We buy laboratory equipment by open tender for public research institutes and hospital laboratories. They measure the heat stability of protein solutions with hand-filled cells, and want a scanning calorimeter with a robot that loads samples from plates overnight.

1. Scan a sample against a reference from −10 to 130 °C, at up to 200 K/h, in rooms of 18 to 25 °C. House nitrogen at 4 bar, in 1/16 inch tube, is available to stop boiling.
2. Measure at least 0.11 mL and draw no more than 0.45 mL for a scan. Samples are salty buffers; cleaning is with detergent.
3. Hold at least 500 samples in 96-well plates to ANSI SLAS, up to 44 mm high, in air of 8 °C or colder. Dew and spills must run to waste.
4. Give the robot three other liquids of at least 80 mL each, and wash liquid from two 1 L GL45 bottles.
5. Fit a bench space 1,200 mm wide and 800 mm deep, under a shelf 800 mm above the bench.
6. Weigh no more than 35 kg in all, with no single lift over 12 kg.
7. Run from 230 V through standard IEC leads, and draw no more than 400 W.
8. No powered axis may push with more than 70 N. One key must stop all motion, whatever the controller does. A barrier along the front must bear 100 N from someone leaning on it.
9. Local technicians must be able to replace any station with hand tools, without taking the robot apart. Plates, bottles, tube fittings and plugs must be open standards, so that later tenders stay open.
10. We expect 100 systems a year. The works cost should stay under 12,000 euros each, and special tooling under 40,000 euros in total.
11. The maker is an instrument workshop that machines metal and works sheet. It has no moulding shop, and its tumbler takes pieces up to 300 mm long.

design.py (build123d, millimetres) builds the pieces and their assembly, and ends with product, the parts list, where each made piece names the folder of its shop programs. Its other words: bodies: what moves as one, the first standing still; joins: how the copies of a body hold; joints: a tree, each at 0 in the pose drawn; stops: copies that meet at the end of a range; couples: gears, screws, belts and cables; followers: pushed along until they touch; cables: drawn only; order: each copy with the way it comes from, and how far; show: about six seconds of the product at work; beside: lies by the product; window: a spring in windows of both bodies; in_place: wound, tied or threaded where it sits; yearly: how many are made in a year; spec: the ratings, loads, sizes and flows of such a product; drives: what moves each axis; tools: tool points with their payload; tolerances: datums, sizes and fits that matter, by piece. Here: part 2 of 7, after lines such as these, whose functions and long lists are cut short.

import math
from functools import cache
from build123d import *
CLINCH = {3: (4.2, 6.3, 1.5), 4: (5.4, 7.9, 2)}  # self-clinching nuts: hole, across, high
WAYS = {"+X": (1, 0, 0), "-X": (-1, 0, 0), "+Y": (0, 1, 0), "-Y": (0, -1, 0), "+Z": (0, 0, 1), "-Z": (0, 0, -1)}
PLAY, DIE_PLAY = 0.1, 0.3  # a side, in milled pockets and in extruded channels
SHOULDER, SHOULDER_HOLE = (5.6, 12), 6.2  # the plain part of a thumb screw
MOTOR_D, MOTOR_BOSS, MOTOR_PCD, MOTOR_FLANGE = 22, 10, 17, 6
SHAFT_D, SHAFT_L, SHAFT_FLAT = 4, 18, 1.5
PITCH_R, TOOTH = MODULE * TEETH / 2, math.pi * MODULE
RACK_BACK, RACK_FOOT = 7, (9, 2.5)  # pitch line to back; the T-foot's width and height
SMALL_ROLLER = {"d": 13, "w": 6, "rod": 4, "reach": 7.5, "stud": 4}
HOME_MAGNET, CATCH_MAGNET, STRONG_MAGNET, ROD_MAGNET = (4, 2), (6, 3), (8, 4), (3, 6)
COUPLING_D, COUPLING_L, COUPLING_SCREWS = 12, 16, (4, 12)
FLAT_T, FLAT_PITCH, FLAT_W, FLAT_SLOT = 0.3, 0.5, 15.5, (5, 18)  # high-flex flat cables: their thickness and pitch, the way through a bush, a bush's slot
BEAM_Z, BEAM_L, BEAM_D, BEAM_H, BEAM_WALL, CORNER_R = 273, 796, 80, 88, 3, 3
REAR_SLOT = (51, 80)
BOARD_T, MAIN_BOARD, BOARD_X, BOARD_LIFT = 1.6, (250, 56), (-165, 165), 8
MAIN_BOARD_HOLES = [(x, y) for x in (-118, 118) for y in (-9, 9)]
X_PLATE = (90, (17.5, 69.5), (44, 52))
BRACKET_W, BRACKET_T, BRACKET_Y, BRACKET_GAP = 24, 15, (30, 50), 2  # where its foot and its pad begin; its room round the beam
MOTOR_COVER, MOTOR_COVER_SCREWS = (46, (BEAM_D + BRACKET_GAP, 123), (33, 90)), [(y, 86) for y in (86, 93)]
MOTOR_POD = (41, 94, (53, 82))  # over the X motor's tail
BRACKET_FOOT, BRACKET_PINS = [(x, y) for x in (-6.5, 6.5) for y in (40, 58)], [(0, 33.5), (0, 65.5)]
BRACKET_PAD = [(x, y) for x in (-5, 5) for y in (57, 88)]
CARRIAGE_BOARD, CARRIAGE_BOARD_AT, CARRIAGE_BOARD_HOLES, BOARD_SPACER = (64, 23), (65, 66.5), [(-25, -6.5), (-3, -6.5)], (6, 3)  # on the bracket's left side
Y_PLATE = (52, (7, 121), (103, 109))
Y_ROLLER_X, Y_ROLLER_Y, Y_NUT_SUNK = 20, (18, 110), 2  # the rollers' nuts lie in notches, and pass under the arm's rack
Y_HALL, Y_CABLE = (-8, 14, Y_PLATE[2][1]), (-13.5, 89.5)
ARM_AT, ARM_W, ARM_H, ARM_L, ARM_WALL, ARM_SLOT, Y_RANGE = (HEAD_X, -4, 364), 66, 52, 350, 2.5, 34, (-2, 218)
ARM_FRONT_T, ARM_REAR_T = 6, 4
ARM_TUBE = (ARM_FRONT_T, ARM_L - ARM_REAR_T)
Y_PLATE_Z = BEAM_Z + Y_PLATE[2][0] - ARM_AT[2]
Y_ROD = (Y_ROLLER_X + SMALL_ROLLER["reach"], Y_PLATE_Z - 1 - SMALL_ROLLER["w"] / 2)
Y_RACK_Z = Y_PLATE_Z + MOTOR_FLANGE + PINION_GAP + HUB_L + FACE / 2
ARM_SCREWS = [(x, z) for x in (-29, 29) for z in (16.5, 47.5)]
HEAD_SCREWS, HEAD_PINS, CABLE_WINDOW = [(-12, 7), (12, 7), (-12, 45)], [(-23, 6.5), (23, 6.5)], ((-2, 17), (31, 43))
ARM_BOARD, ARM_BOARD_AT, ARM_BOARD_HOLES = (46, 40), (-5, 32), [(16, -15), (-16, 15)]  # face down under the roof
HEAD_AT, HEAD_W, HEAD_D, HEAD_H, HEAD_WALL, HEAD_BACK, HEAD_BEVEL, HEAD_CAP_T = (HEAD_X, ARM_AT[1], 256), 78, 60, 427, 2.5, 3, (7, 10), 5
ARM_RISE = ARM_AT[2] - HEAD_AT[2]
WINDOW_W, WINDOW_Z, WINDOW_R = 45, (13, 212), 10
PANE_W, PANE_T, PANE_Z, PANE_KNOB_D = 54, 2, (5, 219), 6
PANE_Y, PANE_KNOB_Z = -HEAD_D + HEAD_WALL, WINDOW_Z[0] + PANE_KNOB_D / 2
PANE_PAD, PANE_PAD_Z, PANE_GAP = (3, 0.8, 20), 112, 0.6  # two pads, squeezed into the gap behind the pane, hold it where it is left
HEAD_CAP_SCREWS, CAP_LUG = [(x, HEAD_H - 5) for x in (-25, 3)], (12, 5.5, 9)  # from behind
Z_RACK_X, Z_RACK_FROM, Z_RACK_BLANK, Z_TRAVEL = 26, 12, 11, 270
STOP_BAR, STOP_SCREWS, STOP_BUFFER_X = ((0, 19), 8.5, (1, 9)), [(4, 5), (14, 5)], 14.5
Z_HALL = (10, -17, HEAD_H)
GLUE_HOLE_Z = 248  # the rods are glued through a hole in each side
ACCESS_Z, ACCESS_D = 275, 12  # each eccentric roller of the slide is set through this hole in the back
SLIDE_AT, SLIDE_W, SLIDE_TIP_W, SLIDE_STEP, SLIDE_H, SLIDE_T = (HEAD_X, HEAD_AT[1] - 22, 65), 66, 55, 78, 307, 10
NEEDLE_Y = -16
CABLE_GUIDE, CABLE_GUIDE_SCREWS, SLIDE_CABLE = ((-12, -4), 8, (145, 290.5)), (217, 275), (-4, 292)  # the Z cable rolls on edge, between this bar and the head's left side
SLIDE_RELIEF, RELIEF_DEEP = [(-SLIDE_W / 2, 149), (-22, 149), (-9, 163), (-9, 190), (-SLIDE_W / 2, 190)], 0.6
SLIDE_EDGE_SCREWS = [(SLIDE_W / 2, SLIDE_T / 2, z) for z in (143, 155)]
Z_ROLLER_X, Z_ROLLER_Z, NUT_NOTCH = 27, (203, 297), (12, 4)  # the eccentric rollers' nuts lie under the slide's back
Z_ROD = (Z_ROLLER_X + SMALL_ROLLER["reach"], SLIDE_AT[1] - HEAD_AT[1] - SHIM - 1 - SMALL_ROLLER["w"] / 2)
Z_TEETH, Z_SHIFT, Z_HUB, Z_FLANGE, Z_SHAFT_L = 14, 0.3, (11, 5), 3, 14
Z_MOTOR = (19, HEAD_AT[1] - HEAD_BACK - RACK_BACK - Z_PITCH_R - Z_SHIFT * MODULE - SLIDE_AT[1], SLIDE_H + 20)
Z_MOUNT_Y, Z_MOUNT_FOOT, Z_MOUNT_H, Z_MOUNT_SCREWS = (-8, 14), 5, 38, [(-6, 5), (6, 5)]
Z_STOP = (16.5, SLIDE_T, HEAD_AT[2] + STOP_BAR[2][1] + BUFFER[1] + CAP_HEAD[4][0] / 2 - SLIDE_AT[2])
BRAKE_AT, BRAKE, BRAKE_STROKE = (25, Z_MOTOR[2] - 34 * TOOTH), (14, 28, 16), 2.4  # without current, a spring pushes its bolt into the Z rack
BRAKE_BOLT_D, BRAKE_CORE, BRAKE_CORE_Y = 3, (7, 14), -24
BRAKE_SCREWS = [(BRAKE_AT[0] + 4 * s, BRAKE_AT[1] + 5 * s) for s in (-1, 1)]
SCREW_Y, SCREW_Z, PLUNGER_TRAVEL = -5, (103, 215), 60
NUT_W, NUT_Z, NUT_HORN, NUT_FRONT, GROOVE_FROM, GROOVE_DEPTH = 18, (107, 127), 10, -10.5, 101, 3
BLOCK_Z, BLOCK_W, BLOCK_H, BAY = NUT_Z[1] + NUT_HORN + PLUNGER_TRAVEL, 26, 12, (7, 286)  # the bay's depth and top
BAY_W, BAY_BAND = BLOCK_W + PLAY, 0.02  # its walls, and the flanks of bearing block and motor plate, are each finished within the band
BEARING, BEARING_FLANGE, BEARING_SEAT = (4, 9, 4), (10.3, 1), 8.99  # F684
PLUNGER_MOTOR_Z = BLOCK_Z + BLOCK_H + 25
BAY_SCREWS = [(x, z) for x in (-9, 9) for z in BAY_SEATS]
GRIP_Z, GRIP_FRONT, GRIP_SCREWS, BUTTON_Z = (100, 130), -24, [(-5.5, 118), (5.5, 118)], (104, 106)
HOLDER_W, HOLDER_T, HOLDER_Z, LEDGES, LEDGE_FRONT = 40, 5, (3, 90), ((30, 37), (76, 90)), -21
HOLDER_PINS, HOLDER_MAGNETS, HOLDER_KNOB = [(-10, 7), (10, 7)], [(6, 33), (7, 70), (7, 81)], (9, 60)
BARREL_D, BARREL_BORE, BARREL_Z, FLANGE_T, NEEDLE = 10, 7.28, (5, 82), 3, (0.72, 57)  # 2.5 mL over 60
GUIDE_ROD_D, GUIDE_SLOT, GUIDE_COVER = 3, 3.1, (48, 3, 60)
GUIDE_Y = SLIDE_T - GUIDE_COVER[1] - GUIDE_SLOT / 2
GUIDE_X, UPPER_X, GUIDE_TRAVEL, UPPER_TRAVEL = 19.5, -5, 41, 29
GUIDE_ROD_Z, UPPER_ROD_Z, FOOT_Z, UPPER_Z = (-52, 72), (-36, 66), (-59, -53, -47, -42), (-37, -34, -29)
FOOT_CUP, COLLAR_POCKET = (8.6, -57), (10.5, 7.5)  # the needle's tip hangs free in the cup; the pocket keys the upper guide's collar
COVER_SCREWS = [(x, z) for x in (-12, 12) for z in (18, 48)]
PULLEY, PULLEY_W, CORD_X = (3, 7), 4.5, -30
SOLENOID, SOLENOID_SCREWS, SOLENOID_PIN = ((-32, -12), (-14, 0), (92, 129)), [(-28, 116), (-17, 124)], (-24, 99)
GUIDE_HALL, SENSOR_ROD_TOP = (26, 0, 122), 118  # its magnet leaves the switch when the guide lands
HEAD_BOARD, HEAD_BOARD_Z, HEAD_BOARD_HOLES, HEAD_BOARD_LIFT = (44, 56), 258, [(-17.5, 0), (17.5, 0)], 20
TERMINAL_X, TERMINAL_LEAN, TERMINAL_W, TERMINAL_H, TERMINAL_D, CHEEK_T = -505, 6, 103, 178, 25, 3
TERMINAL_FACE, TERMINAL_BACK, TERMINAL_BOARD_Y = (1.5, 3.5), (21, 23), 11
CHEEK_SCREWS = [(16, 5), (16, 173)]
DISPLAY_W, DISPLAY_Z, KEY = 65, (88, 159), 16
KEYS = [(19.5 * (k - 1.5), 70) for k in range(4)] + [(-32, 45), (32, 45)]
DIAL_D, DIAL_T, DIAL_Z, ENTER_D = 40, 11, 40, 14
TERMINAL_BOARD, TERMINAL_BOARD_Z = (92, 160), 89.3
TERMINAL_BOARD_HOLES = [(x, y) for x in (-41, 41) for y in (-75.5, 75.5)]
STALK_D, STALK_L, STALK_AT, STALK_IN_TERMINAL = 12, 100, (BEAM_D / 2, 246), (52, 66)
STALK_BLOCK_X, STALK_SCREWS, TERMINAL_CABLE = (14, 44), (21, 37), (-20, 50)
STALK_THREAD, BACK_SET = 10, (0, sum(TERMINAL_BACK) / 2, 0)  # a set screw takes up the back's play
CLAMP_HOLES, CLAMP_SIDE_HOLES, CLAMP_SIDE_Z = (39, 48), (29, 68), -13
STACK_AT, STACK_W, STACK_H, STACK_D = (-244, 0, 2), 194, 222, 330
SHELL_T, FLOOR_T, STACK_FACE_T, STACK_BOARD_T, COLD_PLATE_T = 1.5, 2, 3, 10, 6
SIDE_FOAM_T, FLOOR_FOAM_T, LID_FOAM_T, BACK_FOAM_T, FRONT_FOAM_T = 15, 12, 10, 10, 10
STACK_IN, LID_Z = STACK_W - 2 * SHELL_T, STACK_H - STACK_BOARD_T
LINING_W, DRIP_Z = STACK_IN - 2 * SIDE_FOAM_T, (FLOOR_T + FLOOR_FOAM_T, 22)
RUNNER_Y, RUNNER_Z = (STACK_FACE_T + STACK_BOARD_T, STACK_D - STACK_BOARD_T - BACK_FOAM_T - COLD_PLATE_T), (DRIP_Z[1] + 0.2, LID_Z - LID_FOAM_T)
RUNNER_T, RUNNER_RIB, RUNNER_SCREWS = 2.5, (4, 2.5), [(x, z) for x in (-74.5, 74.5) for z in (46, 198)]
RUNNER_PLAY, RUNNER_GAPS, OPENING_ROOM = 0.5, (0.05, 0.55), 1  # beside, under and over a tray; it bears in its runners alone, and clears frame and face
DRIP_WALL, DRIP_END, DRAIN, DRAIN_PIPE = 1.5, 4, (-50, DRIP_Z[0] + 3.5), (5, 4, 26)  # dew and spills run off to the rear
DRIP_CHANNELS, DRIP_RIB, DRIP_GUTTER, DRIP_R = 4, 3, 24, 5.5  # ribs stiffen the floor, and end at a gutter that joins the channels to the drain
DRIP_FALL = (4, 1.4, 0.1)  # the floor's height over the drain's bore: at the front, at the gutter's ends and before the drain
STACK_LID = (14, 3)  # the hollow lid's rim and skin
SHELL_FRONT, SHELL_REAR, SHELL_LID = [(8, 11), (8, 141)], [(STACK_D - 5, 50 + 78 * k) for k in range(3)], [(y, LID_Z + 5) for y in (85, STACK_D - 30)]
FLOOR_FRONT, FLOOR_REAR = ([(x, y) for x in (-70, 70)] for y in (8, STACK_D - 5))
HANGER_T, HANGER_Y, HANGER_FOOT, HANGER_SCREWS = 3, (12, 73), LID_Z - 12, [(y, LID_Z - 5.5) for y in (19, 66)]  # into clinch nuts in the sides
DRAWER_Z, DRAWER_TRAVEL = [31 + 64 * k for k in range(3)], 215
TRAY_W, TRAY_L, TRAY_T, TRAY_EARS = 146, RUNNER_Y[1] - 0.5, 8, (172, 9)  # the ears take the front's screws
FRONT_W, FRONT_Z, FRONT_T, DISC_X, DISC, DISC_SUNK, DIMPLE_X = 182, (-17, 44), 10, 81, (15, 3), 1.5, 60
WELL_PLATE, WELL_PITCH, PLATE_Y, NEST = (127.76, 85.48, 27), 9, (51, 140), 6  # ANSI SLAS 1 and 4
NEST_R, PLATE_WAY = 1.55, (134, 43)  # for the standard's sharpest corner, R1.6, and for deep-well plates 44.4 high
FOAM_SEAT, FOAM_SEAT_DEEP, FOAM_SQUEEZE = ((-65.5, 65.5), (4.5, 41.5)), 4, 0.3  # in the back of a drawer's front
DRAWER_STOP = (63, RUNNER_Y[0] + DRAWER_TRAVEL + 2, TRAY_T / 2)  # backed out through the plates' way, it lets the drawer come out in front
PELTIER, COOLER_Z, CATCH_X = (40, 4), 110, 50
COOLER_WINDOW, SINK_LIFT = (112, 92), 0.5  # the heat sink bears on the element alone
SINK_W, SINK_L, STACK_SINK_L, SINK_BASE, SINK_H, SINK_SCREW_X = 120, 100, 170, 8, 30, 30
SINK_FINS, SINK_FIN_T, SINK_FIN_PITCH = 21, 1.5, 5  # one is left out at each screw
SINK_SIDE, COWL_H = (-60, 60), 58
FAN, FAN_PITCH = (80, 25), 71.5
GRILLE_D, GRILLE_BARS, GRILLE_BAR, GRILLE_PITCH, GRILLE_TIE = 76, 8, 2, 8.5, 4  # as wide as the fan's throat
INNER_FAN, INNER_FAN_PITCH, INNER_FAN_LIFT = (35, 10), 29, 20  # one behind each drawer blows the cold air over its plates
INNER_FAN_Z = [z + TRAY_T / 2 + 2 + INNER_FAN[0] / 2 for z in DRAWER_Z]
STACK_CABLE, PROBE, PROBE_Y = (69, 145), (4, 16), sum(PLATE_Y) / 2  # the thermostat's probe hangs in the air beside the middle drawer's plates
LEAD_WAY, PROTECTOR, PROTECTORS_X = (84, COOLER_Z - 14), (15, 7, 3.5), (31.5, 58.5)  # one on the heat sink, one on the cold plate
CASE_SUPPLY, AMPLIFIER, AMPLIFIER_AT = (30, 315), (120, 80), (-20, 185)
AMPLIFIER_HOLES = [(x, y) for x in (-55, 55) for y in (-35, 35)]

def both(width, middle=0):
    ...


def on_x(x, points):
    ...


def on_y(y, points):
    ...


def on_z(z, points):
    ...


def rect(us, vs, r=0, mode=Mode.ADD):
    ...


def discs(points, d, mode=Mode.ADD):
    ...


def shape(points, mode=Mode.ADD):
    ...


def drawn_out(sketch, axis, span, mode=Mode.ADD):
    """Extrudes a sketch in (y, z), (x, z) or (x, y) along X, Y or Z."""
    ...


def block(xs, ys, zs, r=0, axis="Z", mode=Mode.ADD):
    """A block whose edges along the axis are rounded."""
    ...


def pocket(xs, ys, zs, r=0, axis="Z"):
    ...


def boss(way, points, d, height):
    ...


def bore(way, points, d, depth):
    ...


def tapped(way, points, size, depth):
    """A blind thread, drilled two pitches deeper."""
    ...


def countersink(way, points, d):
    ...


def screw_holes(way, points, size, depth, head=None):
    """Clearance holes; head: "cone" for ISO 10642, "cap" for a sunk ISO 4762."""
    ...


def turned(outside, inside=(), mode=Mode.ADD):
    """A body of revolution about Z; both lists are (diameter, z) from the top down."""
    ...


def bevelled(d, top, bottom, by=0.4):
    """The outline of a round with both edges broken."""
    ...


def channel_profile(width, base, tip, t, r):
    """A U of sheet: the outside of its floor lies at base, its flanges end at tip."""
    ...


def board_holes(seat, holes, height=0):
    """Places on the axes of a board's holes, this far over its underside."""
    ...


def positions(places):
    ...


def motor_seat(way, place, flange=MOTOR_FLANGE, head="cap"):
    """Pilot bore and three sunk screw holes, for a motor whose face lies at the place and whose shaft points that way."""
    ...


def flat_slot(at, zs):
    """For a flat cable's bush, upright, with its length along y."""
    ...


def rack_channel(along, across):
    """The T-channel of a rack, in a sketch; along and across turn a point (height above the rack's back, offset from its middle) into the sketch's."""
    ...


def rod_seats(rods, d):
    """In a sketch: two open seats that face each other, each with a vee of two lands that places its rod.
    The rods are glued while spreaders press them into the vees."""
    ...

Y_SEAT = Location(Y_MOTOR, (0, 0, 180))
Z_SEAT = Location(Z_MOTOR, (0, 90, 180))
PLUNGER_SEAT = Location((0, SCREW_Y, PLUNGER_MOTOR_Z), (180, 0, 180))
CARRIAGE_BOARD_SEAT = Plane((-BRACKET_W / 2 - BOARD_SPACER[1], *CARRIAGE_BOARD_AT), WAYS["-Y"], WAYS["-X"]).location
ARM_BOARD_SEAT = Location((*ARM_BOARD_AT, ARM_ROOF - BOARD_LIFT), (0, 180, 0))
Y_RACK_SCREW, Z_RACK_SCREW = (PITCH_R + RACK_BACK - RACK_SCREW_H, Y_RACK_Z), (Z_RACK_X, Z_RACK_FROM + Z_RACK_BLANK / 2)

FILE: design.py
@cache
def bracket_profile():
    """It stands on the carriage, leaves by the rear slot and reaches forward over the beam."""
    foot, pad, behind = X_PLATE[2][1], Y_PLATE[2][0], BEAM_D + BRACKET_GAP
    (toe, front), neck, over = BRACKET_Y, REAR_SLOT[1] - 2.5, BEAM_H + 1.5
    with BuildSketch() as section:
        shape([(toe, foot), (behind + BRACKET_T, foot), (behind + BRACKET_T, pad), (front, pad), (front, over), (behind, over), (behind, neck), (front, neck), (toe, foot + 12)])
        fillet(section.vertices(), 1.5)
    return section.sketch


@cache
def make_arm_bracket():
    with BuildPart() as bracket:
        drawn_out(bracket_profile(), "X", both(BRACKET_W))
        tapped("-Z", on_z(X_PLATE[2][1], BRACKET_FOOT), 4, 10)
        bore("-Z", on_z(X_PLATE[2][1], BRACKET_PINS), 3.02, 6)
        tapped("+Z", on_z(Y_PLATE[2][0], BRACKET_PAD), 4, 7.5)
        tapped("+X", on_x(BRACKET_W / 2, MOTOR_COVER_SCREWS), 3, 6)
        tapped("-X", positions(board_holes(CARRIAGE_BOARD_SEAT, CARRIAGE_BOARD_HOLES, -BOARD_SPACER[1])), 3, 6.5)
    return bracket.part


@cache
def make_motor_cover():
    """Round the Y motor, the X motor's tail and the cables, behind the beam."""
    (width, (front, rear), (bottom, top)), (pod_x, pod_y, (pod_bottom, pod_top)) = MOTOR_COVER, MOTOR_POD
    with BuildPart() as cover:
        block(both(width), (front - 10, rear), (bottom, top), 5)
        block((0, pod_x), (front - 10, pod_y), (pod_bottom, pod_top), 3)
        pocket(both(width - 4), (front - 10, rear - 2), (bottom + 2, top), 3)
        pocket((0, pod_x - 2), (front - 10, pod_y - 2), (pod_bottom + 2, pod_top - 2), 1)
        pocket(both(2 * pod_x), (front - 10, front), (bottom, top))
        block((BRACKET_W / 2, width / 2), (front, front + BRACKET_T), (pod_top - 2, top))
        screw_holes("+X", on_x(width / 2, MOTOR_COVER_SCREWS), 3, (width - BRACKET_W) / 2, "cone")
    return cover.part


Y_ROLLERS = [(x, y, Y_PLATE[2][0]) for x in both(2 * Y_ROLLER_X) for y in Y_ROLLER_Y]  # all eccentric: the right two set the pinion's mesh, the left two the preload


@cache
def make_y_carriage():
    width, ys, (under, top) = Y_PLATE
    with BuildPart() as carriage:
        block(both(width), ys, (under, top), 3)
        motor_seat("+Z", Y_SEAT)
        bore("-Z", Y_ROLLERS, SMALL_ROLLER["stud"] + 0.1, top - under)
        for x, y, _ in Y_ROLLERS:
            outward = math.copysign(width, x), math.copysign(width, y - sum(ys) / 2)
            pocket(*[(at - math.copysign(NUT_NOTCH[0] / 2, out), at + out) for at, out in zip((x, y), outward)], (top - Y_NUT_SUNK, top), 3.2)
        screw_holes("+Z", on_z(top, BRACKET_PAD), 4, top - under, "cone")
        bore("+Z", [Y_HALL], 2.5, top - under)
        flat_slot(Y_CABLE, (under, top))
    return carriage.part


# ---- Arm

@cache
def arm_profile():
    half = ARM_W / 2
    with BuildSketch() as section:
        rect(both(ARM_W), (0, ARM_H), CORNER_R)
        rect(both(ARM_W - 2 * ARM_WALL), (ARM_WALL, ARM_H - ARM_WALL), 1, Mode.SUBTRACT)
        rect(both(ARM_SLOT), (0, ARM_WALL), mode=Mode.SUBTRACT)
        for s in (-1, 1):
            rect((s * (Y_ROD[0] - 0.7), s * (half - 1)), (1, ARM_SCREWS[0][1] + 3.5))  # rod seat and lower screw boss
        discs(ARM_SCREWS[1::2], 6.5)
        rect((PITCH_R + RACK_BACK + 1, half - 1), both(ARM_WALL, Y_RACK_Z))
        rack_channel(lambda h: PITCH_R + RACK_BACK - h, lambda x, w: (x, Y_RACK_Z + w))
        rod_seats([(s * Y_ROD[0], Y_ROD[1]) for s in (-1, 1)], SMALL_ROLLER["rod"])
    return section.sketch


@cache
def make_arm():
    """Its eccentric rollers are set from the open ends, before the end plates go on."""
    with BuildPart() as arm:
        drawn_out(arm_profile(), "Y", ARM_TUBE)
        tapped("-Y", on_y(ARM_TUBE[0], ARM_SCREWS), 2.5, 8.5)
        tapped("+Y", on_y(ARM_TUBE[1], ARM_SCREWS), 2.5, 8.5)
        screw_holes("+Z", positions(board_holes(ARM_BOARD_SEAT, ARM_BOARD_HOLES, -BOARD_LIFT - ARM_WALL)), 3, ARM_WALL, "cone")
    return arm.part


Y_MAGNET = (Y_HALL[0], ARM_FRONT_T, Y_PLATE_Z + MOTOR_FLANGE + 3)


@cache
def make_arm_front():
    with BuildPart() as plate:
        block(both(ARM_W), (0, ARM_FRONT_T), (0, ARM_H), CORNER_R, "Y")
        pocket(CABLE_WINDOW[0], (0, ARM_FRONT_T), CABLE_WINDOW[1], 3.5, "Y")
        screw_holes("-Y", on_y(0, ARM_SCREWS), 2.5, ARM_FRONT_T, "cap")
        bore("-Y", on_y(0, HEAD_SCREWS), 4, ARM_FRONT_T)
        bore("-Y", on_y(0, HEAD_PINS), 2.98, ARM_FRONT_T)
        bore("+Y", [Y_MAGNET], HOME_MAGNET[0] + 0.1, HOME_MAGNET[1])
    return plate.part


@cache
def make_arm_cap():
    with BuildPart() as cap:
        block(both(ARM_W), (0, ARM_REAR_T), (0, ARM_H), CORNER_R, "Y")
        chamfer(cap.faces().sort_by(Axis.Y)[-1].edges(), 0.8)
        screw_holes("+Y", on_y(ARM_REAR_T, ARM_SCREWS + [Y_RACK_SCREW]), 2.5, ARM_REAR_T, "cap")
    return cap.part


# ---- Head

@cache
def head_outline():
    half, (across, deep) = HEAD_W / 2, HEAD_BEVEL
    side = [(half, 0), (half, deep - HEAD_D), (half - across, -HEAD_D)]
    with BuildSketch() as outline:
        shape(side + [(-x, y) for x, y in side[::-1]])
        fillet(outline.vertices(), CORNER_R)
    return outline.sketch


@cache
def head_profile():
    with BuildSketch() as section:
        add(head_outline())
        offset(amount=-HEAD_WALL, mode=Mode.SUBTRACT)
        rect(both(HEAD_W - 4), (-HEAD_BACK, -1))
        for s in (-1, 1):
            rect((s * (Z_ROD[0] - 0.3), s * (HEAD_W / 2 - 1)), both(9, Z_ROD[1]))  # rod seat
            rect((s * (PANE_W / 2 - 3), s * (PANE_W / 2 + 4.5)), (1 - HEAD_D, PANE_Y + PANE_T + PANE_GAP + 1.8))  # lip behind the pane
        rack_channel(lambda h: -HEAD_BACK - h, lambda y, w: (Z_RACK_X + w, y))
        rect(both(PANE_W + 1), (PANE_Y, PANE_Y + PANE_T + PANE_GAP), mode=Mode.SUBTRACT)
        rod_seats([(s * Z_ROD[0], Z_ROD[1]) for s in (-1, 1)], SMALL_ROLLER["rod"])
    return section.sketch


def on_arm(y, points):
    """Points of the arm's front plate, in the head's frame."""
    return [(x, y, z + ARM_RISE) for x, z in points]


@cache
def make_head():
    with BuildPart() as head:
        drawn_out(head_profile(), "Z", (0, HEAD_H))
        pocket(both(WINDOW_W), (-HEAD_D, HEAD_WALL - HEAD_D), WINDOW_Z, WINDOW_R, "Y")
        pocket(CABLE_WINDOW[0], (-HEAD_BACK, 0), [z + ARM_RISE for z in CABLE_WINDOW[1]], 3.5, "Y")
        screw_holes("-Y", on_arm(-HEAD_BACK, HEAD_SCREWS), 4, HEAD_BACK, "cone")  # flush inside, where the Z cable rolls
        bore("+Y", on_arm(0, HEAD_PINS), 3.1, HEAD_BACK)
        screw_holes("+Y", on_y(0, STOP_SCREWS + HEAD_CAP_SCREWS + [Z_RACK_SCREW]), 3, HEAD_BACK, "cone")
        bore("+Y", [(-Z_ROLLER_X, 0, ACCESS_Z)], ACCESS_D, HEAD_BACK)
        for way, x in zip(("-X", "+X"), both(HEAD_W)):
            bore(way, [(x, Z_ROD[1], GLUE_HOLE_Z)], 2.8, HEAD_W / 2 - Z_ROD[0])
    return head.part


@cache
def make_head_cap():
    with BuildPart() as cap:
        drawn_out(head_outline(), "Z", (0, HEAD_CAP_T))
        chamfer(cap.faces().sort_by(Axis.Z)[-1].edges(), 0.8)
        block(both(44), (PANE_Y + 0.3, PANE_Y + 5), (-2, 0), 1)  # spigot and lugs
        for x, z in HEAD_CAP_SCREWS:
            block(both(CAP_LUG[0], x), (-HEAD_BACK - CAP_LUG[1], -HEAD_BACK), (-CAP_LUG[2], 0), 1)
            bore("+Y", [(x, -HEAD_BACK, z - HEAD_H)], 3, CAP_LUG[1])
        tapped("-Z", [(*Z_HALL[:2], 0)], 2.5, 3.25)
    return cap.part


@cache
def make_stop_bar():
    xs, deep, zs = STOP_BAR
    with BuildPart() as bar:
        block(xs, (-deep, 0), zs)
        bore("+Y", on_y(0, STOP_SCREWS), 3, deep)
    return bar.part


@cache
def make_window():
    with BuildPart() as pane:
        block(both(PANE_W), (0, PANE_T), PANE_Z, 2, "Y")
        bore("-Y", [(0, 0, PANE_KNOB_Z)], 3.1, PANE_T)
    return pane.part


@cache
def make_window_pad():
    return slab(both(PANE_PAD[0]), (0, PANE_PAD[1]), both(PANE_PAD[2]))


WINDOW_KNOB = [(2.6, PANE_T), (3, PANE_T - 0.2), (3, 0), (PANE_KNOB_D, 0), (PANE_KNOB_D, -7.5), (PANE_KNOB_D - 2, -8.5)]


@cache
def make_window_knob():
    with BuildPart() as knob:
        turned(WINDOW_KNOB)
    return knob.part


# ---- Slide, plunger drive and needle guides

def z_rollers(side):
    return [(side * Z_ROLLER_X, 0, z) for z in Z_ROLLER_Z]


def head_board_posts(y):
    return [(x, y, HEAD_BOARD_Z + z) for x, z in HEAD_BOARD_HOLES]


def cable_guide_screws(y):
    return [(sum(CABLE_GUIDE[0]) / 2, y, z) for z in CABLE_GUIDE_SCREWS]

@cache
def make_slide():
    cover_w, cover_t, cover_h = GUIDE_COVER
    floor, lug_top = GUIDE_Y - COLLAR_POCKET[1] / 2, GUIDE_ROD_Z[1] + GUIDE_TRAVEL
    side = [(SLIDE_TIP_W / 2, 0), (SLIDE_TIP_W / 2, SLIDE_STEP - 4), (SLIDE_W / 2, SLIDE_STEP), (SLIDE_W / 2, SLIDE_H)]
    with BuildPart() as slide:
        with BuildSketch(mode=Mode.PRIVATE) as outline:
            shape(side + [(-x, z) for x, z in side[::-1]])
        drawn_out(outline.sketch, "Y", (0, SLIDE_T))
        # Front: the nut's groove, the bay of the plunger drive, seats of the holder and holes of the fittings
        pocket(both(NUT_W + PLAY), (0, GROOVE_DEPTH), (GROOVE_FROM, BLOCK_Z + 10), 3.2, "Y")
        pocket(both(BAY_W), (0, BAY[0]), (BLOCK_Z - 3.5, BAY[1]), 3.2, "Y")  # its floor and walls hold motor and lead screw in line
        pocket(both(FLAT_SLOT[1], SLIDE_CABLE[0]), (0, SLIDE_T), both(FLAT_SLOT[0], SLIDE_CABLE[1]), 2, "Y")
        with BuildSketch(mode=Mode.PRIVATE) as relief:
            shape(SLIDE_RELIEF)
        drawn_out(relief.sketch, "Y", (0, RELIEF_DEEP), Mode.SUBTRACT)
        bore("-Y", on_y(0, HOLDER_MAGNETS), STRONG_MAGNET[0] + 0.1, STRONG_MAGNET[1])
        bore("-Y", on_y(0, HOLDER_PINS), 3.1, SLIDE_T)
        bore("-Y", z_rollers(1), SMALL_ROLLER["stud"], SLIDE_T)
        bore("-Y", z_rollers(-1), SMALL_ROLLER["stud"] + 0.1, SLIDE_T)
        bore("-Y", on_y(0, SOLENOID_SCREWS) + [GUIDE_HALL], 2.5, SLIDE_T)
        bore("-Y", on_y(0, [SOLENOID_PIN]), 3.4, SLIDE_T)
        bore("-Y", on_y(0, [BRAKE_AT]), BRAKE_BOLT_D + 0.2, SLIDE_T)
        bore("-Y", head_board_posts(0) + on_y(0, COVER_SCREWS), 3, SLIDE_T)
        # Rear: the guide rods' slots under their cover, and room for their stops
        pocket(both(cover_w + 0.4), (SLIDE_T - cover_t, SLIDE_T), (-5, cover_h), 3.2, "Y")
        for x, top in ((-GUIDE_X, cover_h + 5), (UPPER_X, cover_h + 5), (GUIDE_X, SENSOR_ROD_TOP + ROD_MAGNET[1] + GUIDE_TRAVEL + 3)):
            pocket(both(GUIDE_SLOT, x), (GUIDE_Y - GUIDE_SLOT / 2, SLIDE_T), (-5, top), 1.52, "Y")
        pocket((-SLIDE_W, 6.5 - GUIDE_X), (floor, SLIDE_T), (cover_h, lug_top), 1.6, "Y")
        pocket(both(COLLAR_POCKET[0], UPPER_X), (floor, SLIDE_T), (cover_h, UPPER_ROD_Z[1] + UPPER_TRAVEL + 2), 1.6, "Y")
        screw_holes("+Y", on_y(SLIDE_T, BAY_SCREWS), 3, SLIDE_T - BAY[0], "cone")
        bore("+Y", [Z_STOP], 4, SLIDE_T)
        for z in Z_ROLLER_Z:
            pocket((-SLIDE_W, NUT_NOTCH[0] / 2 - Z_ROLLER_X), (SLIDE_T - NUT_NOTCH[1], SLIDE_T), both(NUT_NOTCH[0], z), 3.2, "Y")
        screw_holes("+Y", on_y(SLIDE_T, BRAKE_SCREWS), 2.5, SLIDE_T, "cap")
        bore("+Y", cable_guide_screws(SLIDE_T), 2.5, SLIDE_T - BAY[0])
        tapped("+Z", on_z(SLIDE_H, Z_MOUNT_SCREWS), 3, 8)
        tapped("-X", on_x(-SLIDE_TIP_W / 2, [PULLEY]), 3, 4.3)
        tapped("+X", SLIDE_EDGE_SCREWS, 3, 7)
    return slide.part


@cache
def make_guide_cover():
    width, t, height = GUIDE_COVER
    with BuildPart() as cover:
        block(both(width), (SLIDE_T - t, SLIDE_T), (0, height - 0.2), 3.5, "Y")
        screw_holes("+Y", on_y(SLIDE_T, COVER_SCREWS), 3, t, "cone")
    return cover.part


@cache
def make_cable_guide():  # the Z cable is taped to its upper end
    xs, deep, zs = CABLE_GUIDE
    with BuildPart() as bar:
        block(xs, (SLIDE_T, SLIDE_T + deep), zs)
        screw_holes("+Y", cable_guide_screws(SLIDE_T + deep), 2.5, deep, "cap")
    return bar.part


Z_MAGNET = (Z_MOTOR[0], Z_MOTOR[1], SLIDE_H + Z_MOUNT_H - 3.2)


@cache
def z_mount_profile():
    with BuildSketch() as section:
        rect((-12, Z_MOTOR[0] + Z_FLANGE), (SLIDE_H, SLIDE_H + Z_MOUNT_FOOT), 0.8)
        rect((Z_MOTOR[0], Z_MOTOR[0] + Z_FLANGE), (SLIDE_H, SLIDE_H + Z_MOUNT_H), 0.8)
    return section.sketch


@cache
def make_z_mount():
    with BuildPart() as mount:
        drawn_out(z_mount_profile(), "Y", Z_MOUNT_Y)
        motor_seat("+X", Z_SEAT, Z_FLANGE, "cone")
        screw_holes("+Z", on_z(SLIDE_H + Z_MOUNT_FOOT, Z_MOUNT_SCREWS), 3, Z_MOUNT_FOOT, "cone")
        bore("-X", [Z_MAGNET], HOME_MAGNET[0] + 0.1, HOME_MAGNET[1])
    return mount.part


BAY_Y = (2 * SCREW_Y - BAY[0], BAY[0])


@cache
def make_bearing_block():
    with BuildPart() as housing:
        block(both(BLOCK_W), BAY_Y, (BLOCK_Z, BLOCK_Z + BLOCK_H), 1)
        bore("-Z", [(0, SCREW_Y, BLOCK_Z)], BEARING_SEAT, BLOCK_H)
        for way, z in (("-Z", BLOCK_Z), ("+Z", BLOCK_Z + BLOCK_H)):
            bore(way, [(0, SCREW_Y, z)], BEARING_FLANGE[0] + 0.2, BEARING_FLANGE[1])
        tapped("+Y", on_y(BAY[0], BAY_SCREWS[::2]), 3, 6.5)
    return housing.part


@cache
def make_motor_plate():
    with BuildPart() as plate:
        block(both(BLOCK_W), BAY_Y, (PLUNGER_MOTOR_Z - MOTOR_FLANGE, PLUNGER_MOTOR_Z), 1)
        motor_seat("-Z", PLUNGER_SEAT)
        tapped("+Y", on_y(BAY[0], BAY_SCREWS[1::2]), 3, 6.5)
    return plate.part


JOURNAL_D = SHAFT_D + 0.005  # k5
LEAD_SCREW = [(4.6, SCREW_Z[1] - SCREW_Z[0]), (6, SCREW_Z[1] - SCREW_Z[0] - 0.7), (6, SCREW_Z[1] - BLOCK_Z + 0.4), (5.2, SCREW_Z[1] - BLOCK_Z),
              (JOURNAL_D, SCREW_Z[1] - BLOCK_Z), (JOURNAL_D, 0.3), (SHAFT_D - 0.6, 0)]  # M6 x 1; the journal's end is its origin


@cache
def make_lead_screw():
    with BuildPart() as screw:
        turned(LEAD_SCREW)
        pocket((SHAFT_FLAT, SHAFT_D), both(SHAFT_D), (0, 5))  # flat for the coupling's screw
    return screw.part


COUPLING = [(5.4, COUPLING_L), (5.4, COUPLING_L - 0.6), (COUPLING_D - 0.6, COUPLING_L - 0.6), *bevelled(COUPLING_D, COUPLING_L - 0.6, 0, 0.3)[1:]]  # the nose bears on an inner ring


@cache
def make_coupling():
    with BuildPart() as coupling:
        turned(COUPLING)
        bore("-Z", [(0, 0, 0)], SHAFT_D + 0.02, COUPLING_L)
        bore("+X", [(COUPLING_D / 2, 0, z) for z in COUPLING_SCREWS], 3, COUPLING_D / 2)
    return coupling.part


@cache
def make_plunger_nut():
    with BuildPart() as nut:
        block(both(NUT_W), (NUT_FRONT, GROOVE_DEPTH - 0.05), NUT_Z)
        block(both(NUT_W), (-1, GROOVE_DEPTH - 0.05), (NUT_Z[1], NUT_Z[1] + NUT_HORN))  # meets the bearing block at full stroke
        bore("-Z", [(0, SCREW_Y, NUT_Z[0])], 6, NUT_Z[1] - NUT_Z[0])
        tapped("-Y", on_y(NUT_FRONT, GRIP_SCREWS), 2, 6)
    return nut.part


@cache
def make_plunger_holder():
    with BuildPart() as holder:
        block(both(NUT_W), (GRIP_FRONT, NUT_FRONT), GRIP_Z, 1, "Y")
        pocket(both(11), (GRIP_FRONT, NUT_FRONT), (BUTTON_Z[0], BUTTON_Z[1] + 2), 1.6, "Y")  # T-slot for the plunger's button
        pocket(both(4.4), (GRIP_FRONT, NUT_FRONT - 2.5), (GRIP_Z[0], BUTTON_Z[1]))
        screw_holes("-Y", on_y(GRIP_FRONT, GRIP_SCREWS), 2, NUT_FRONT - GRIP_FRONT, "cap")
        bore("+Z", [(0, NEEDLE_Y, GRIP_Z[1])], 4, GRIP_Z[1] - BUTTON_Z[1] - 2)
        bore("+Z", [(0, NEEDLE_Y, GRIP_Z[1])], SHOULDER_HOLE, SHOULDER[1] + 2)
    return holder.part


def thumb_screw_outline(head, thick, length):
    """M4, tip up; the head's underside lies on z = 0."""
    return [(3, length), (4, length - 0.5), (4, SHOULDER[1]), SHOULDER, (SHOULDER[0], 0), *bevelled(head, 0, -thick, 0.5)]


PLUNGER_SCREW = thumb_screw_outline(14, 4, GRIP_Z[1] - BUTTON_Z[1] + 0.5)
SYRINGE_SCREW = thumb_screw_outline(18, 4, -LEDGE_FRONT - 0.5)
WASH_SCREW = thumb_screw_outline(14, 4, 24)


@cache
def make_plunger_screw():
    with BuildPart() as screw:
        turned(PLUNGER_SCREW)
    return screw.part


@cache
def make_syringe_screw():
    with BuildPart() as screw:
        turned(SYRINGE_SCREW)
    return screw.part


@cache
def make_syringe_holder():
    """To change the syringe: slacken the plunger's screw, tip the holder 9 degrees forward about the upper guide's eye,
    run the plunger drive up, and draw the needle straight out of the guides."""
    half, (bottom, top) = HOLDER_W / 2, HOLDER_Z
    side = [(half, bottom), (half, top - 4), (half - 6, top)]
    with BuildPart() as holder:
        with BuildSketch(mode=Mode.PRIVATE) as outline:
            shape(side + [(-x, z) for x, z in side[::-1]])
        drawn_out(outline.sketch, "Y", (LEDGE_FRONT, 0))
        for zs in ((bottom, LEDGES[0][0]), (LEDGES[0][1], LEDGES[1][0])):
            pocket(both(HOLDER_W), (LEDGE_FRONT, -HOLDER_T), zs)
        pocket(both(BARREL_D + PLAY), (LEDGE_FRONT, NEEDLE_Y + BARREL_D / 2), HOLDER_Z)  # notches for the barrel
        pocket(both(HOLDER_W), (LEDGE_FRONT, -7.5), (BARREL_Z[1], BARREL_Z[1] + FLANGE_T + PLAY))  # slit for its flange
        bore("+Y", on_y(0, HOLDER_PINS), 2.98, HOLDER_T)
        bore("+Y", on_y(0, [HOLDER_KNOB]), 4, HOLDER_T)
        bore("+Y", on_y(0, HOLDER_MAGNETS), STRONG_MAGNET[0] + 0.1, STRONG_MAGNET[1])
    return holder.part


ROD_SEAT = GUIDE_ROD_D + 0.05  # glued
HEEL_MAGNET = (-GUIDE_X, 13.3, (FOOT_Z[1] + FOOT_Z[3]) / 2)


def strut(a, b, width):
    with Locations(Location(((a[0] + b[0]) / 2, (a[1] + b[1]) / 2), math.degrees(math.atan2(b[1] - a[1], b[0] - a[0])))):
        Rectangle(math.dist(a, b), width)


@cache
def make_guide_foot():
    sole, under, top, heel = FOOT_Z
    rods = [(-GUIDE_X, GUIDE_Y), (GUIDE_X, GUIDE_Y)]
    with BuildPart() as foot:
        with BuildSketch(mode=Mode.PRIVATE) as arms:
            for at in rods:
                strut((0, NEEDLE_Y), at, 4.5)
        drawn_out(arms.sketch, "Z", (under, top))
        boss("+Z", [(0, NEEDLE_Y, sole)], 11, top - sole)
        block(both(7.5, GUIDE_X), both(7.5, GUIDE_Y), (under, heel), 1.5)
        block(both(STRONG_MAGNET[0] + 2.5, HEEL_MAGNET[0]), (GUIDE_Y - 3.75, HEEL_MAGNET[1]), (under, heel), 1)
        bore("+Z", on_z(heel, rods), ROD_SEAT, heel - under)
        bore("+Z", [(0, NEEDLE_Y, top)], FOOT_CUP[0], top - FOOT_CUP[1])
        bore("+Z", [(0, NEEDLE_Y, top)], 1.2, top - sole)
        countersink("+Z", [(0, NEEDLE_Y, FOOT_CUP[1])], 3.4)  # funnel for the needle
        bore("+Y", [HEEL_MAGNET], STRONG_MAGNET[0] + 0.1, STRONG_MAGNET[1])  # its magnet pulls the drawers
    return foot.part


@cache
def make_upper_guide():
    bottom, under, top = UPPER_Z
    with BuildPart() as guide:
        with BuildSketch(mode=Mode.PRIVATE) as outline:
            strut((0, NEEDLE_Y), (UPPER_X, GUIDE_Y), 4)
            discs([(0, NEEDLE_Y)], 9)
        drawn_out(outline.sketch, "Z", (under, top))
        boss("+Z", [(UPPER_X, GUIDE_Y, bottom)], 7, top - bottom)
        bore("+Z", [(UPPER_X, GUIDE_Y, top)], ROD_SEAT, top - bottom)
        bore("+Z", [(0, NEEDLE_Y, top)], 1.2, top - under)
        countersink("+Z", [(0, NEEDLE_Y, top)], 7.4)  # leaves an eye so short that the needle can tilt in it
    return guide.part


@cache
def make_cord_lug():
    bottom, top = GUIDE_COVER[2], GUIDE_ROD_Z[1]
    with BuildPart() as lug:
        block((CORD_X - 2.2, 4 - GUIDE_X), both(7, GUIDE_Y), (bottom, top), 1)
        bore("+Z", [(-GUIDE_X, GUIDE_Y, top)], ROD_SEAT, top - bottom)
        bore("+Z", [(CORD_X, GUIDE_Y, top)], 1.8, top - bottom)
    return lug.part


@cache
def make_rod_collar():  # slides in its pocket, and keeps the upper guide from swinging
    high = UPPER_ROD_Z[1] - GUIDE_COVER[2]
    with BuildPart() as collar:
        block(both(COLLAR_POCKET[0] - PLAY), both(COLLAR_POCKET[1] - PLAY), (0, high), 2, "Y")
        bore("-Z", [(0, 0, 0)], ROD_SEAT, high)
    return collar.part


# ---- Circuit boards

def bare_board(size, holes, lugs=()):
    with BuildPart() as board:
        block(both(size[0]), both(size[1]), (0, BOARD_T))
        bore("-Z", on_z(0, holes), 3.2, BOARD_T)
        for lug in lugs:
            bore("-Z", on_z(0, [lug]), 2.6, BOARD_T)
    return board.part


@cache
def make_motor_board():
    return bare_board(MAIN_BOARD, MAIN_BOARD_HOLES)


@cache
def make_processor_board():
    return bare_board(MAIN_BOARD, MAIN_BOARD_HOLES)


@cache
def make_carriage_board():
    return bare_board(CARRIAGE_BOARD, CARRIAGE_BOARD_HOLES)


@cache
def make_arm_board():
    return bare_board(ARM_BOARD, ARM_BOARD_HOLES)


@cache
def make_head_board():
    return bare_board(HEAD_BOARD, HEAD_BOARD_HOLES)


@cache
def make_terminal_board():
    return bare_board(TERMINAL_BOARD, TERMINAL_BOARD_HOLES, [(0, y) for y in both(11.2, DIAL_Z - TERMINAL_BOARD_Z)])  # the encoder's lugs


@cache
def make_amplifier_board():
    return bare_board(AMPLIFIER, AMPLIFIER_HOLES)


# ---- Terminal

BODY_X = both(TERMINAL_W - 2 * CHEEK_T)


def terminal_posts(y):
    return [(x, y, TERMINAL_BOARD_Z + z) for x, z in TERMINAL_BOARD_HOLES]


@cache
def terminal_profile():
    with BuildSketch() as section:
        rect((0, TERMINAL_D), (0, TERMINAL_H), 2)
        rect((-1, TERMINAL_FACE[0]), (4, TERMINAL_H - 6), mode=Mode.SUBTRACT)  # the keyboard lies between two rails
        rect((TERMINAL_FACE[1], TERMINAL_BACK[1] + DIE_PLAY), (2.5, TERMINAL_H - 2.5), mode=Mode.SUBTRACT)
        rect((TERMINAL_FACE[1], TERMINAL_D + 1), (6, TERMINAL_H - 6), mode=Mode.SUBTRACT)
        for y, z in CHEEK_SCREWS:
            rect((y - 3.2, TERMINAL_BACK[0] - DIE_PLAY), both(6.4, z), 1)
        for _, _, z in terminal_posts(0)[:2]:
            rect((TERMINAL_FACE[1] - 1, TERMINAL_BOARD_Y), both(6, z))
    return section.sketch


@cache
def make_terminal_body():
    with BuildPart() as body:
        drawn_out(terminal_profile(), "X", BODY_X)
        pocket(both(DISPLAY_W), TERMINAL_FACE, DISPLAY_Z, 1.6, "Y")
        for x, z in KEYS:
            pocket(both(KEY + 0.5, x), TERMINAL_FACE, both(KEY + 0.5, z), 1.6, "Y")
        bore("-Y", [(0, TERMINAL_FACE[0], DIAL_Z)], 7.5, 2)
        bore("-Z", [BACK_SET], 2.5, 2.5)
        tapped("+Y", terminal_posts(TERMINAL_BOARD_Y), 3, 5.5)
        tapped("-X", on_x(BODY_X[0], CHEEK_SCREWS), 3, 6.5)
        tapped("+X", on_x(BODY_X[1], CHEEK_SCREWS), 3, 6.5)
    return body.part


@cache
def make_terminal_cheek():
    with BuildPart() as cheek:
        block((0, CHEEK_T), (0, TERMINAL_D), both(TERMINAL_H), 2, "X")
        screw_holes("+X", [(CHEEK_T, y, z - TERMINAL_H / 2) for y, z in CHEEK_SCREWS], 3, CHEEK_T, "cone")
    return cheek.part


def stalk_screws(y):
    return [(x, y, STALK_IN_TERMINAL[1]) for x in STALK_SCREWS]


@cache
def make_terminal_back():
    with BuildPart() as back:
        block(BODY_X, TERMINAL_BACK, (3, TERMINAL_H - 2.5))
        screw_holes("-Y", stalk_screws(TERMINAL_BACK[0]), 4, 2)
        bore("-Y", on_y(TERMINAL_BACK[0], [TERMINAL_CABLE]), 8, 2)
    return back.part


STALK_SET = (sum(STALK_BLOCK_X) / 2, STALK_IN_TERMINAL[0] + 12, STALK_IN_TERMINAL[1])


@cache
def make_stalk_block():
    y, z = STALK_IN_TERMINAL
    with BuildPart() as holder:
        block(STALK_BLOCK_X, (TERMINAL_BACK[1], STALK_SET[1]), both(20, z))
        bore("+X", [(STALK_BLOCK_X[1], y, z)], STALK_D + 0.1, STALK_BLOCK_X[1] - STALK_BLOCK_X[0])
        bore("+Y", [STALK_SET], 6, STALK_SET[1] - y)
        tapped("-Y", stalk_screws(TERMINAL_BACK[1]), 4, 9.5)
    return holder.part


STALK = [(4.6, STALK_THREAD), (6, STALK_THREAD - 0.7), (6, 0), *bevelled(STALK_D, 0, -STALK_L, 0.6)]  # M6 into the leg


@cache
def make_stalk():
    with BuildPart() as stalk:
        turned(STALK)
    return stalk.part


DIAL = bevelled(DIAL_D, DIAL_T, 0, 0.8)
ENTER = bevelled(ENTER_D, 3, 0, 0.4)


@cache
def make_dial():
    with BuildPart() as dial:
        turned(DIAL)
        bore("+Z", [(0, 0, DIAL_T)], 6.05, DIAL_T)
        bore("+Z", [(0, 0, DIAL_T)], ENTER_D + 1, 3.5)
        bore("+Z", [(0, -15, DIAL_T)], 7, 0.8)  # finger dimple
        bore("+X", [(DIAL_D / 2, 0, 3.5)], 3.4, 10)
        bore("+X", [(DIAL_D / 2, 0, 3.5)], 3, DIAL_D / 2)
    return dial.part


@cache
def make_enter_button():
    with BuildPart() as button:
        turned(ENTER)
        bore("-Z", [(0, 0, 0)], 6.05, 1.8)
    return button.part


# ---- Plate stack

def drawer_openings(ys):
    for z in DRAWER_Z:
        pocket(both(TRAY_EARS[0] + 2 * OPENING_ROOM), ys, both(TRAY_T + 2 * OPENING_ROOM, z))
        pocket(both(PLATE_WAY[0]), ys, (z, z + PLATE_WAY[1]), 1, "Y")


def side_threads(width, points, size, depth):
    tapped("-X", on_x(-width / 2, points), size, depth)
    tapped("+X", on_x(width / 2, points), size, depth)


def side_holes(width, points, size, depth):
    screw_holes("-X", on_x(-width / 2, points), size, depth)
    screw_holes("+X", on_x(width / 2, points), size, depth)


@cache
def make_stack_face():
    ys = (0, STACK_FACE_T)
    with BuildPart() as face:
        block(both(STACK_W), ys, (0, LID_Z), 1, "Y")
        drawer_openings(ys)
        for z in DRAWER_Z:
            for s in (-1, 1):
                pocket(both(12, s * (STACK_W / 2 + 1)), ys, both(30, z + 14), 5.5, "Y")  # finger notch beside each drawer
        screw_holes("-Y", on_y(0, RUNNER_SCREWS), 3, STACK_FACE_T, "cone")
    return face.part


@cache
def make_stack_frame():
    ys = (STACK_FACE_T, RUNNER_Y[0])
    with BuildPart() as frame:
        block(both(STACK_IN), ys, (FLOOR_T, LID_Z), 2, "Y")
        drawer_openings(ys)
        screw_holes("-Y", on_y(ys[0], RUNNER_SCREWS), 3, STACK_BOARD_T)
        side_threads(STACK_IN, SHELL_FRONT, 3, 7.5)
        tapped("-Z", on_z(FLOOR_T, FLOOR_FRONT), 3, 7.5)
    return frame.part


BACK_Y, COLD_Y = (STACK_D - STACK_BOARD_T, STACK_D), (RUNNER_Y[1], RUNNER_Y[1] + COLD_PLATE_T)
COLD_W = TRAY_W + 10


def lead_way(ys=BACK_Y):
    """For the Peltier element's leads and the two protectors in them."""
    pocket((0, LEAD_WAY[0]), ys, both(10, LEAD_WAY[1]), 2, "Y")


@cache
def make_cooler_foam():  # keeps the heat sink's warmth from the cold plate
    with BuildPart() as foam:
        block(both(COOLER_WINDOW[0]), BACK_Y, both(COOLER_WINDOW[1], COOLER_Z), 2, "Y")
        pocket(both(PELTIER[0] + 0.6), BACK_Y, both(PELTIER[0] + 0.6, COOLER_Z), 0.2, "Y")
        lead_way()
        bore("+Y", [(x, STACK_D, COOLER_Z) for x in both(2 * SINK_SCREW_X)], 10, STACK_BOARD_T)
    return foam.part


@cache
def make_back_foam():  # between cold plate and back
    ys = (COLD_Y[1], BACK_Y[0])
    with BuildPart() as foam:
        block(both(LINING_W - 1), ys, RUNNER_Z)
        pocket(both(PELTIER[0] + 0.6), ys, both(PELTIER[0] + 0.6, COOLER_Z), 0.2, "Y")
        lead_way(ys)
        bore("+Y", [(x, ys[1], COOLER_Z) for x in both(2 * SINK_SCREW_X)] + on_y(ys[1], [STACK_CABLE]), 10, BACK_FOAM_T)
        for x, z in RUNNER_SCREWS:
            pocket(both(12, x), ys, both(12, z))  # notches for the spacers
    return foam.part


@cache
def make_stack_back():
    with BuildPart() as back:
        block(both(STACK_IN), BACK_Y, (FLOOR_T, LID_Z), 2, "Y")
        pocket(both(COOLER_WINDOW[0]), BACK_Y, both(COOLER_WINDOW[1], COOLER_Z), 2, "Y")
        lead_way()
        screw_holes("+Y", on_y(STACK_D, RUNNER_SCREWS), 3, STACK_BOARD_T)
        bore("+Y", on_y(STACK_D, [STACK_CABLE]), 10, STACK_BOARD_T)
        bore("+Y", on_y(STACK_D, [DRAIN]), DRAIN_PIPE[0] + 0.5, STACK_BOARD_T)
        side_threads(STACK_IN, SHELL_REAR, 3, 7.5)
        tapped("-Z", on_z(FLOOR_T, FLOOR_REAR), 3, 7.5)
    return back.part


@cache
def runner_profile():
    edge, half = TRAY_W / 2 + RUNNER_PLAY, TRAY_T / 2
    with BuildSketch() as section:
        rect((edge, edge + RUNNER_T), RUNNER_Z, 0.5)
        for z in DRAWER_Z:
            for s, gap in zip((-1, 1), RUNNER_GAPS):
                rect((edge - RUNNER_RIB[0], edge + 1), (z + s * (half + gap), z + s * (half + gap + RUNNER_RIB[1])))
        discs(RUNNER_SCREWS[2:], 7.5)
    return section.sketch


@cache
def make_runner_wall():
    with BuildPart() as wall:
        drawn_out(runner_profile(), "Y", RUNNER_Y)
        tapped("-Y", on_y(RUNNER_Y[0], RUNNER_SCREWS[2:]), 3, 10.5)
        tapped("+Y", on_y(RUNNER_Y[1], RUNNER_SCREWS[2:]), 3, 10.5)
    return wall.part


@cache
def make_stack_lid():
    with BuildPart() as lid:
        block(both(STACK_IN), (0, STACK_D), (LID_Z, STACK_H), 1)
        rim, skin = STACK_LID
        pocket(both(STACK_IN - 2 * rim), (rim, STACK_D - rim), (LID_Z, STACK_H - skin), 6)
        side_threads(STACK_IN, SHELL_LID, 3, 7.5)
    return lid.part


@cache
def make_stack_side():
    with BuildPart() as side:
        block((0, SHELL_T), (STACK_FACE_T, STACK_D), (0, STACK_H), 1, "X")
        screw_holes("+X", on_x(SHELL_T, SHELL_FRONT + SHELL_REAR + SHELL_LID), 3, SHELL_T)
        bore("+X", on_x(SHELL_T, HANGER_SCREWS), CLINCH[4][0], SHELL_T)
    return side.part


@cache
def make_stack_floor():
    with BuildPart() as floor:
        block(both(STACK_IN), (STACK_FACE_T, STACK_D), (0, FLOOR_T), 1)
        screw_holes("-Z", on_z(0, FLOOR_FRONT + FLOOR_REAR), 3, FLOOR_T, "cone")
    return floor.part


def slab(xs, ys, zs):
    with BuildPart() as piece:
        block(xs, ys, zs)
    return piece.part


FOAM_Y = (RUNNER_Y[0], BACK_Y[0])


@cache
def make_side_foam():
    return slab((-SIDE_FOAM_T, 0), FOAM_Y, (DRIP_Z[0], RUNNER_Z[1]))


@cache
def make_floor_foam():
    return slab(both(STACK_IN - 1), FOAM_Y, (0, FLOOR_FOAM_T))


@cache
def make_drip_tray():  # under the runners and the cold plate
    (front, rear), (bottom, top) = (RUNNER_Y[0], BACK_Y[0]), DRIP_Z
    inner, end, zs = LINING_W - 1 - 2 * DRIP_WALL, rear - DRIP_END, (bottom + DRIP_WALL, top)
    pitch = (inner + DRIP_RIB) / DRIP_CHANNELS
    with BuildPart() as tray:
        block(both(LINING_W - 1), (front, rear), DRIP_Z, 2)
        for k in range(DRIP_CHANNELS):
            pocket(both(pitch - DRIP_RIB, pitch * (k - (DRIP_CHANNELS - 1) / 2)), (front + DRIP_WALL, end), zs, DRIP_R)
        pocket(both(inner), (end - DRIP_GUTTER, end), zs, DRIP_R)
        # The floor falls along the channels to the gutter, and along the gutter to the drain
        low, gutter, side, (high, across, sump) = zs[0], end - DRIP_GUTTER, (inner + 1) / 2, DRIP_FALL
        with BuildSketch(mode=Mode.PRIVATE) as channels:
            shape([(front + 1, low - 0.5), (gutter, low - 0.5), (gutter, low + across), (front + 1, low + high)])
        drawn_out(channels.sketch, "X", both(2 * side))
        with BuildSketch(mode=Mode.PRIVATE) as valley:
            shape([(-side, low - 0.5), (side, low - 0.5), (side, low + across), (DRAIN[0], low + sump), (-side, low + across)])
        drawn_out(valley.sketch, "Y", (gutter, end + 0.5))
        bore("+Y", on_y(rear, [DRAIN]), DRAIN_PIPE[0] + 0.1, DRIP_END)
    return tray.part


@cache
def make_drain_pipe():
    outside, inside, length = DRAIN_PIPE
    with BuildPart() as pipe:
        turned([(outside, length), (outside, 0)], [(inside, length), (inside, 0)])
    return pipe.part


@cache
def make_lid_foam():  # lies on the runners and the other foams
    with BuildPart() as foam:
        block(both(STACK_IN), FOAM_Y, (RUNNER_Z[1], LID_Z))
        for x in both(STACK_IN):
            pocket(both(12, x), HANGER_Y, (RUNNER_Z[1], LID_Z))  # room for the hangers' nuts
    return foam.part


@cache
def make_front_foam():  # squeezed into a drawer's front, it fills the plates' way
    xs, zs = ((low - FOAM_SQUEEZE, high + FOAM_SQUEEZE) for low, high in FOAM_SEAT)
    with BuildPart() as foam:
        block(xs, (-FOAM_SEAT_DEEP, FRONT_FOAM_T - FOAM_SEAT_DEEP), zs, 5.5, "Y")
    return foam.part


def inner_fan_posts(y):
    return [(x, y, z + INNER_FAN_PITCH / 2) for z in INNER_FAN_Z for x in both(INNER_FAN_PITCH)]


@cache
def make_cold_plate():
    with BuildPart() as plate:
        block(both(COLD_W), COLD_Y, RUNNER_Z, 2, "Y")
        screw_holes("+Y", on_y(COLD_Y[1], RUNNER_SCREWS), 3, COLD_PLATE_T)
        bore("+Y", [(x, COLD_Y[1], COOLER_Z) for x in both(2 * SINK_SCREW_X)], 4, COLD_PLATE_T)
        bore("+Y", on_y(COLD_Y[1], [STACK_CABLE]), LID_BUSH_D, COLD_PLATE_T)
        bore("-Y", inner_fan_posts(COLD_Y[0]), 3, COLD_PLATE_T)
        bore("-Y", [(CATCH_X, COLD_Y[0], z) for z in DRAWER_Z], CATCH_MAGNET[0] + 0.1, CATCH_MAGNET[1])  # magnets hold each drawer shut with 5 N
    return plate.part


@cache
def make_cold_block():
    return slab(both(PELTIER[0]), both(PELTIER[0]), (0, STACK_D - COLD_Y[1] + SINK_LIFT - PELTIER[1]))


SINK_FEET = [(s * (SINK_W / 2 - 3), y) for s in (-1, 1) for y in (-15, 15)]


@cache
def sink_profile():
    """Base on z = 0, fins up; the outer two are thick, to take screws."""
    with BuildSketch() as section:
        rect(both(SINK_W), (0, SINK_BASE))
        for k in range(SINK_FINS):
            x = SINK_FIN_PITCH * (k - SINK_FINS // 2)
            if abs(x) != SINK_SCREW_X:
                rect(both(SINK_FIN_T, x), (1, SINK_H), 0.6)
        for x, _ in SINK_FEET[::2]:
            rect(both(6, x), (1, SINK_H), 0.6)
    return section.sketch

def sink_length(length):
    drawn_out(sink_profile(), "Y", both(length))
    screw_holes("-Z", [(x, 0, 0) for x in both(2 * SINK_SCREW_X)], 4, SINK_BASE)


@cache
def make_heat_sink():
    with BuildPart() as sink:
        sink_length(SINK_L)
        tapped("+Z", on_z(SINK_H, SINK_FEET), 3, 7.5)
    return sink.part


@cache
def make_stack_sink():
    with BuildPart() as sink:
        sink_length(STACK_SINK_L)
        for way, x in zip(("-X", "+X"), both(SINK_W)):
            bore(way, [(x, y, SINK_H / 2) for y in SINK_SIDE], 3, 6)
    return sink.part


FAN_HOLES = [(x, y) for x in both(FAN_PITCH) for y in both(FAN_PITCH)]


def fan_seat(way, place, thickness):
    """Grille and screw holes for the fan, in the face at that place."""
    with BuildSketch(mode=Mode.PRIVATE) as openings:
        Circle(GRILLE_D / 2)
        with GridLocations(GRILLE_PITCH, 0, GRILLE_BARS, 1):
            Rectangle(GRILLE_BAR, GRILLE_D, mode=Mode.SUBTRACT)
        Rectangle(GRILLE_D, GRILLE_TIE, mode=Mode.SUBTRACT)
    extrude(place * openings.sketch, amount=thickness, dir=-Vector(WAYS[way]), mode=Mode.SUBTRACT)
    screw_holes(way, [tuple((place * Pos(x, y, 0)).position) for x, y in FAN_HOLES], 4, thickness)


@cache
def make_fan_cowl():  # in the heat sink's frame
    width = SINK_W + 2 * SHELL_T
    with BuildPart() as cowl:
        drawn_out(channel_profile(width, COWL_H, 4, SHELL_T, SHELL_T), "Y", both(STACK_SINK_L))
        fan_seat("+Z", Pos(0, 0, COWL_H), SHELL_T)
        side_holes(width, [(y, SINK_H / 2) for y in SINK_SIDE], 3, SHELL_T)
    return cowl.part


HANGER_TOP = BEAM_Z - STACK_AT[2]
HANGER_CLAMP_SCREWS = [(y, HANGER_TOP + CLAMP_SIDE_Z) for y in CLAMP_SIDE_HOLES]


@cache
def make_stack_hanger():
    with BuildPart() as hanger:
        block((0, HANGER_T), HANGER_Y, (HANGER_FOOT, HANGER_TOP), 2, "X")
        screw_holes("+X", on_x(HANGER_T, HANGER_SCREWS + HANGER_CLAMP_SCREWS), 4, HANGER_T)
    return hanger.part


@cache
def make_drawer_tray():
    top = TRAY_T / 2
    with BuildPart() as tray:
        block(both(TRAY_EARS[0]), (0, TRAY_L), (-top, top), 1)
        for s in (-1, 1):
            pocket((s * TRAY_W / 2, s * TRAY_EARS[0]), (TRAY_EARS[1], TRAY_L + 10), (-top, top), 3.2)
        pocket(both(70), (TRAY_L - 5, TRAY_L + 10), (-top, top), 3.2)  # the fans' leads pass here
        for y in PLATE_Y:
            pocket(both(WELL_PLATE[0] + 0.5), both(WELL_PLATE[1] + 0.5, y), (top - NEST, top), NEST_R)
        chamfer([e for rim in tray.faces().sort_by(Axis.Z)[-1].inner_wires() for e in rim.edges()], 0.8)
        for y in PLATE_Y:
            pocket(both(116), both(74, y), (-top, top), 8.5)
        pocket(both(116), (PLATE_Y[1] + 53, TRAY_L - 16), (-top, top), 8.5)
        bore("-Y", [(x, 0, 0) for x in both(2 * DISC_X)], 4, TRAY_EARS[1])
        bore("+Z", [DRAWER_STOP], 4, TRAY_T)
        bore("+Y", [(CATCH_X, TRAY_L, 0)], CATCH_MAGNET[0] + 0.1, CATCH_MAGNET[1])
    return tray.part
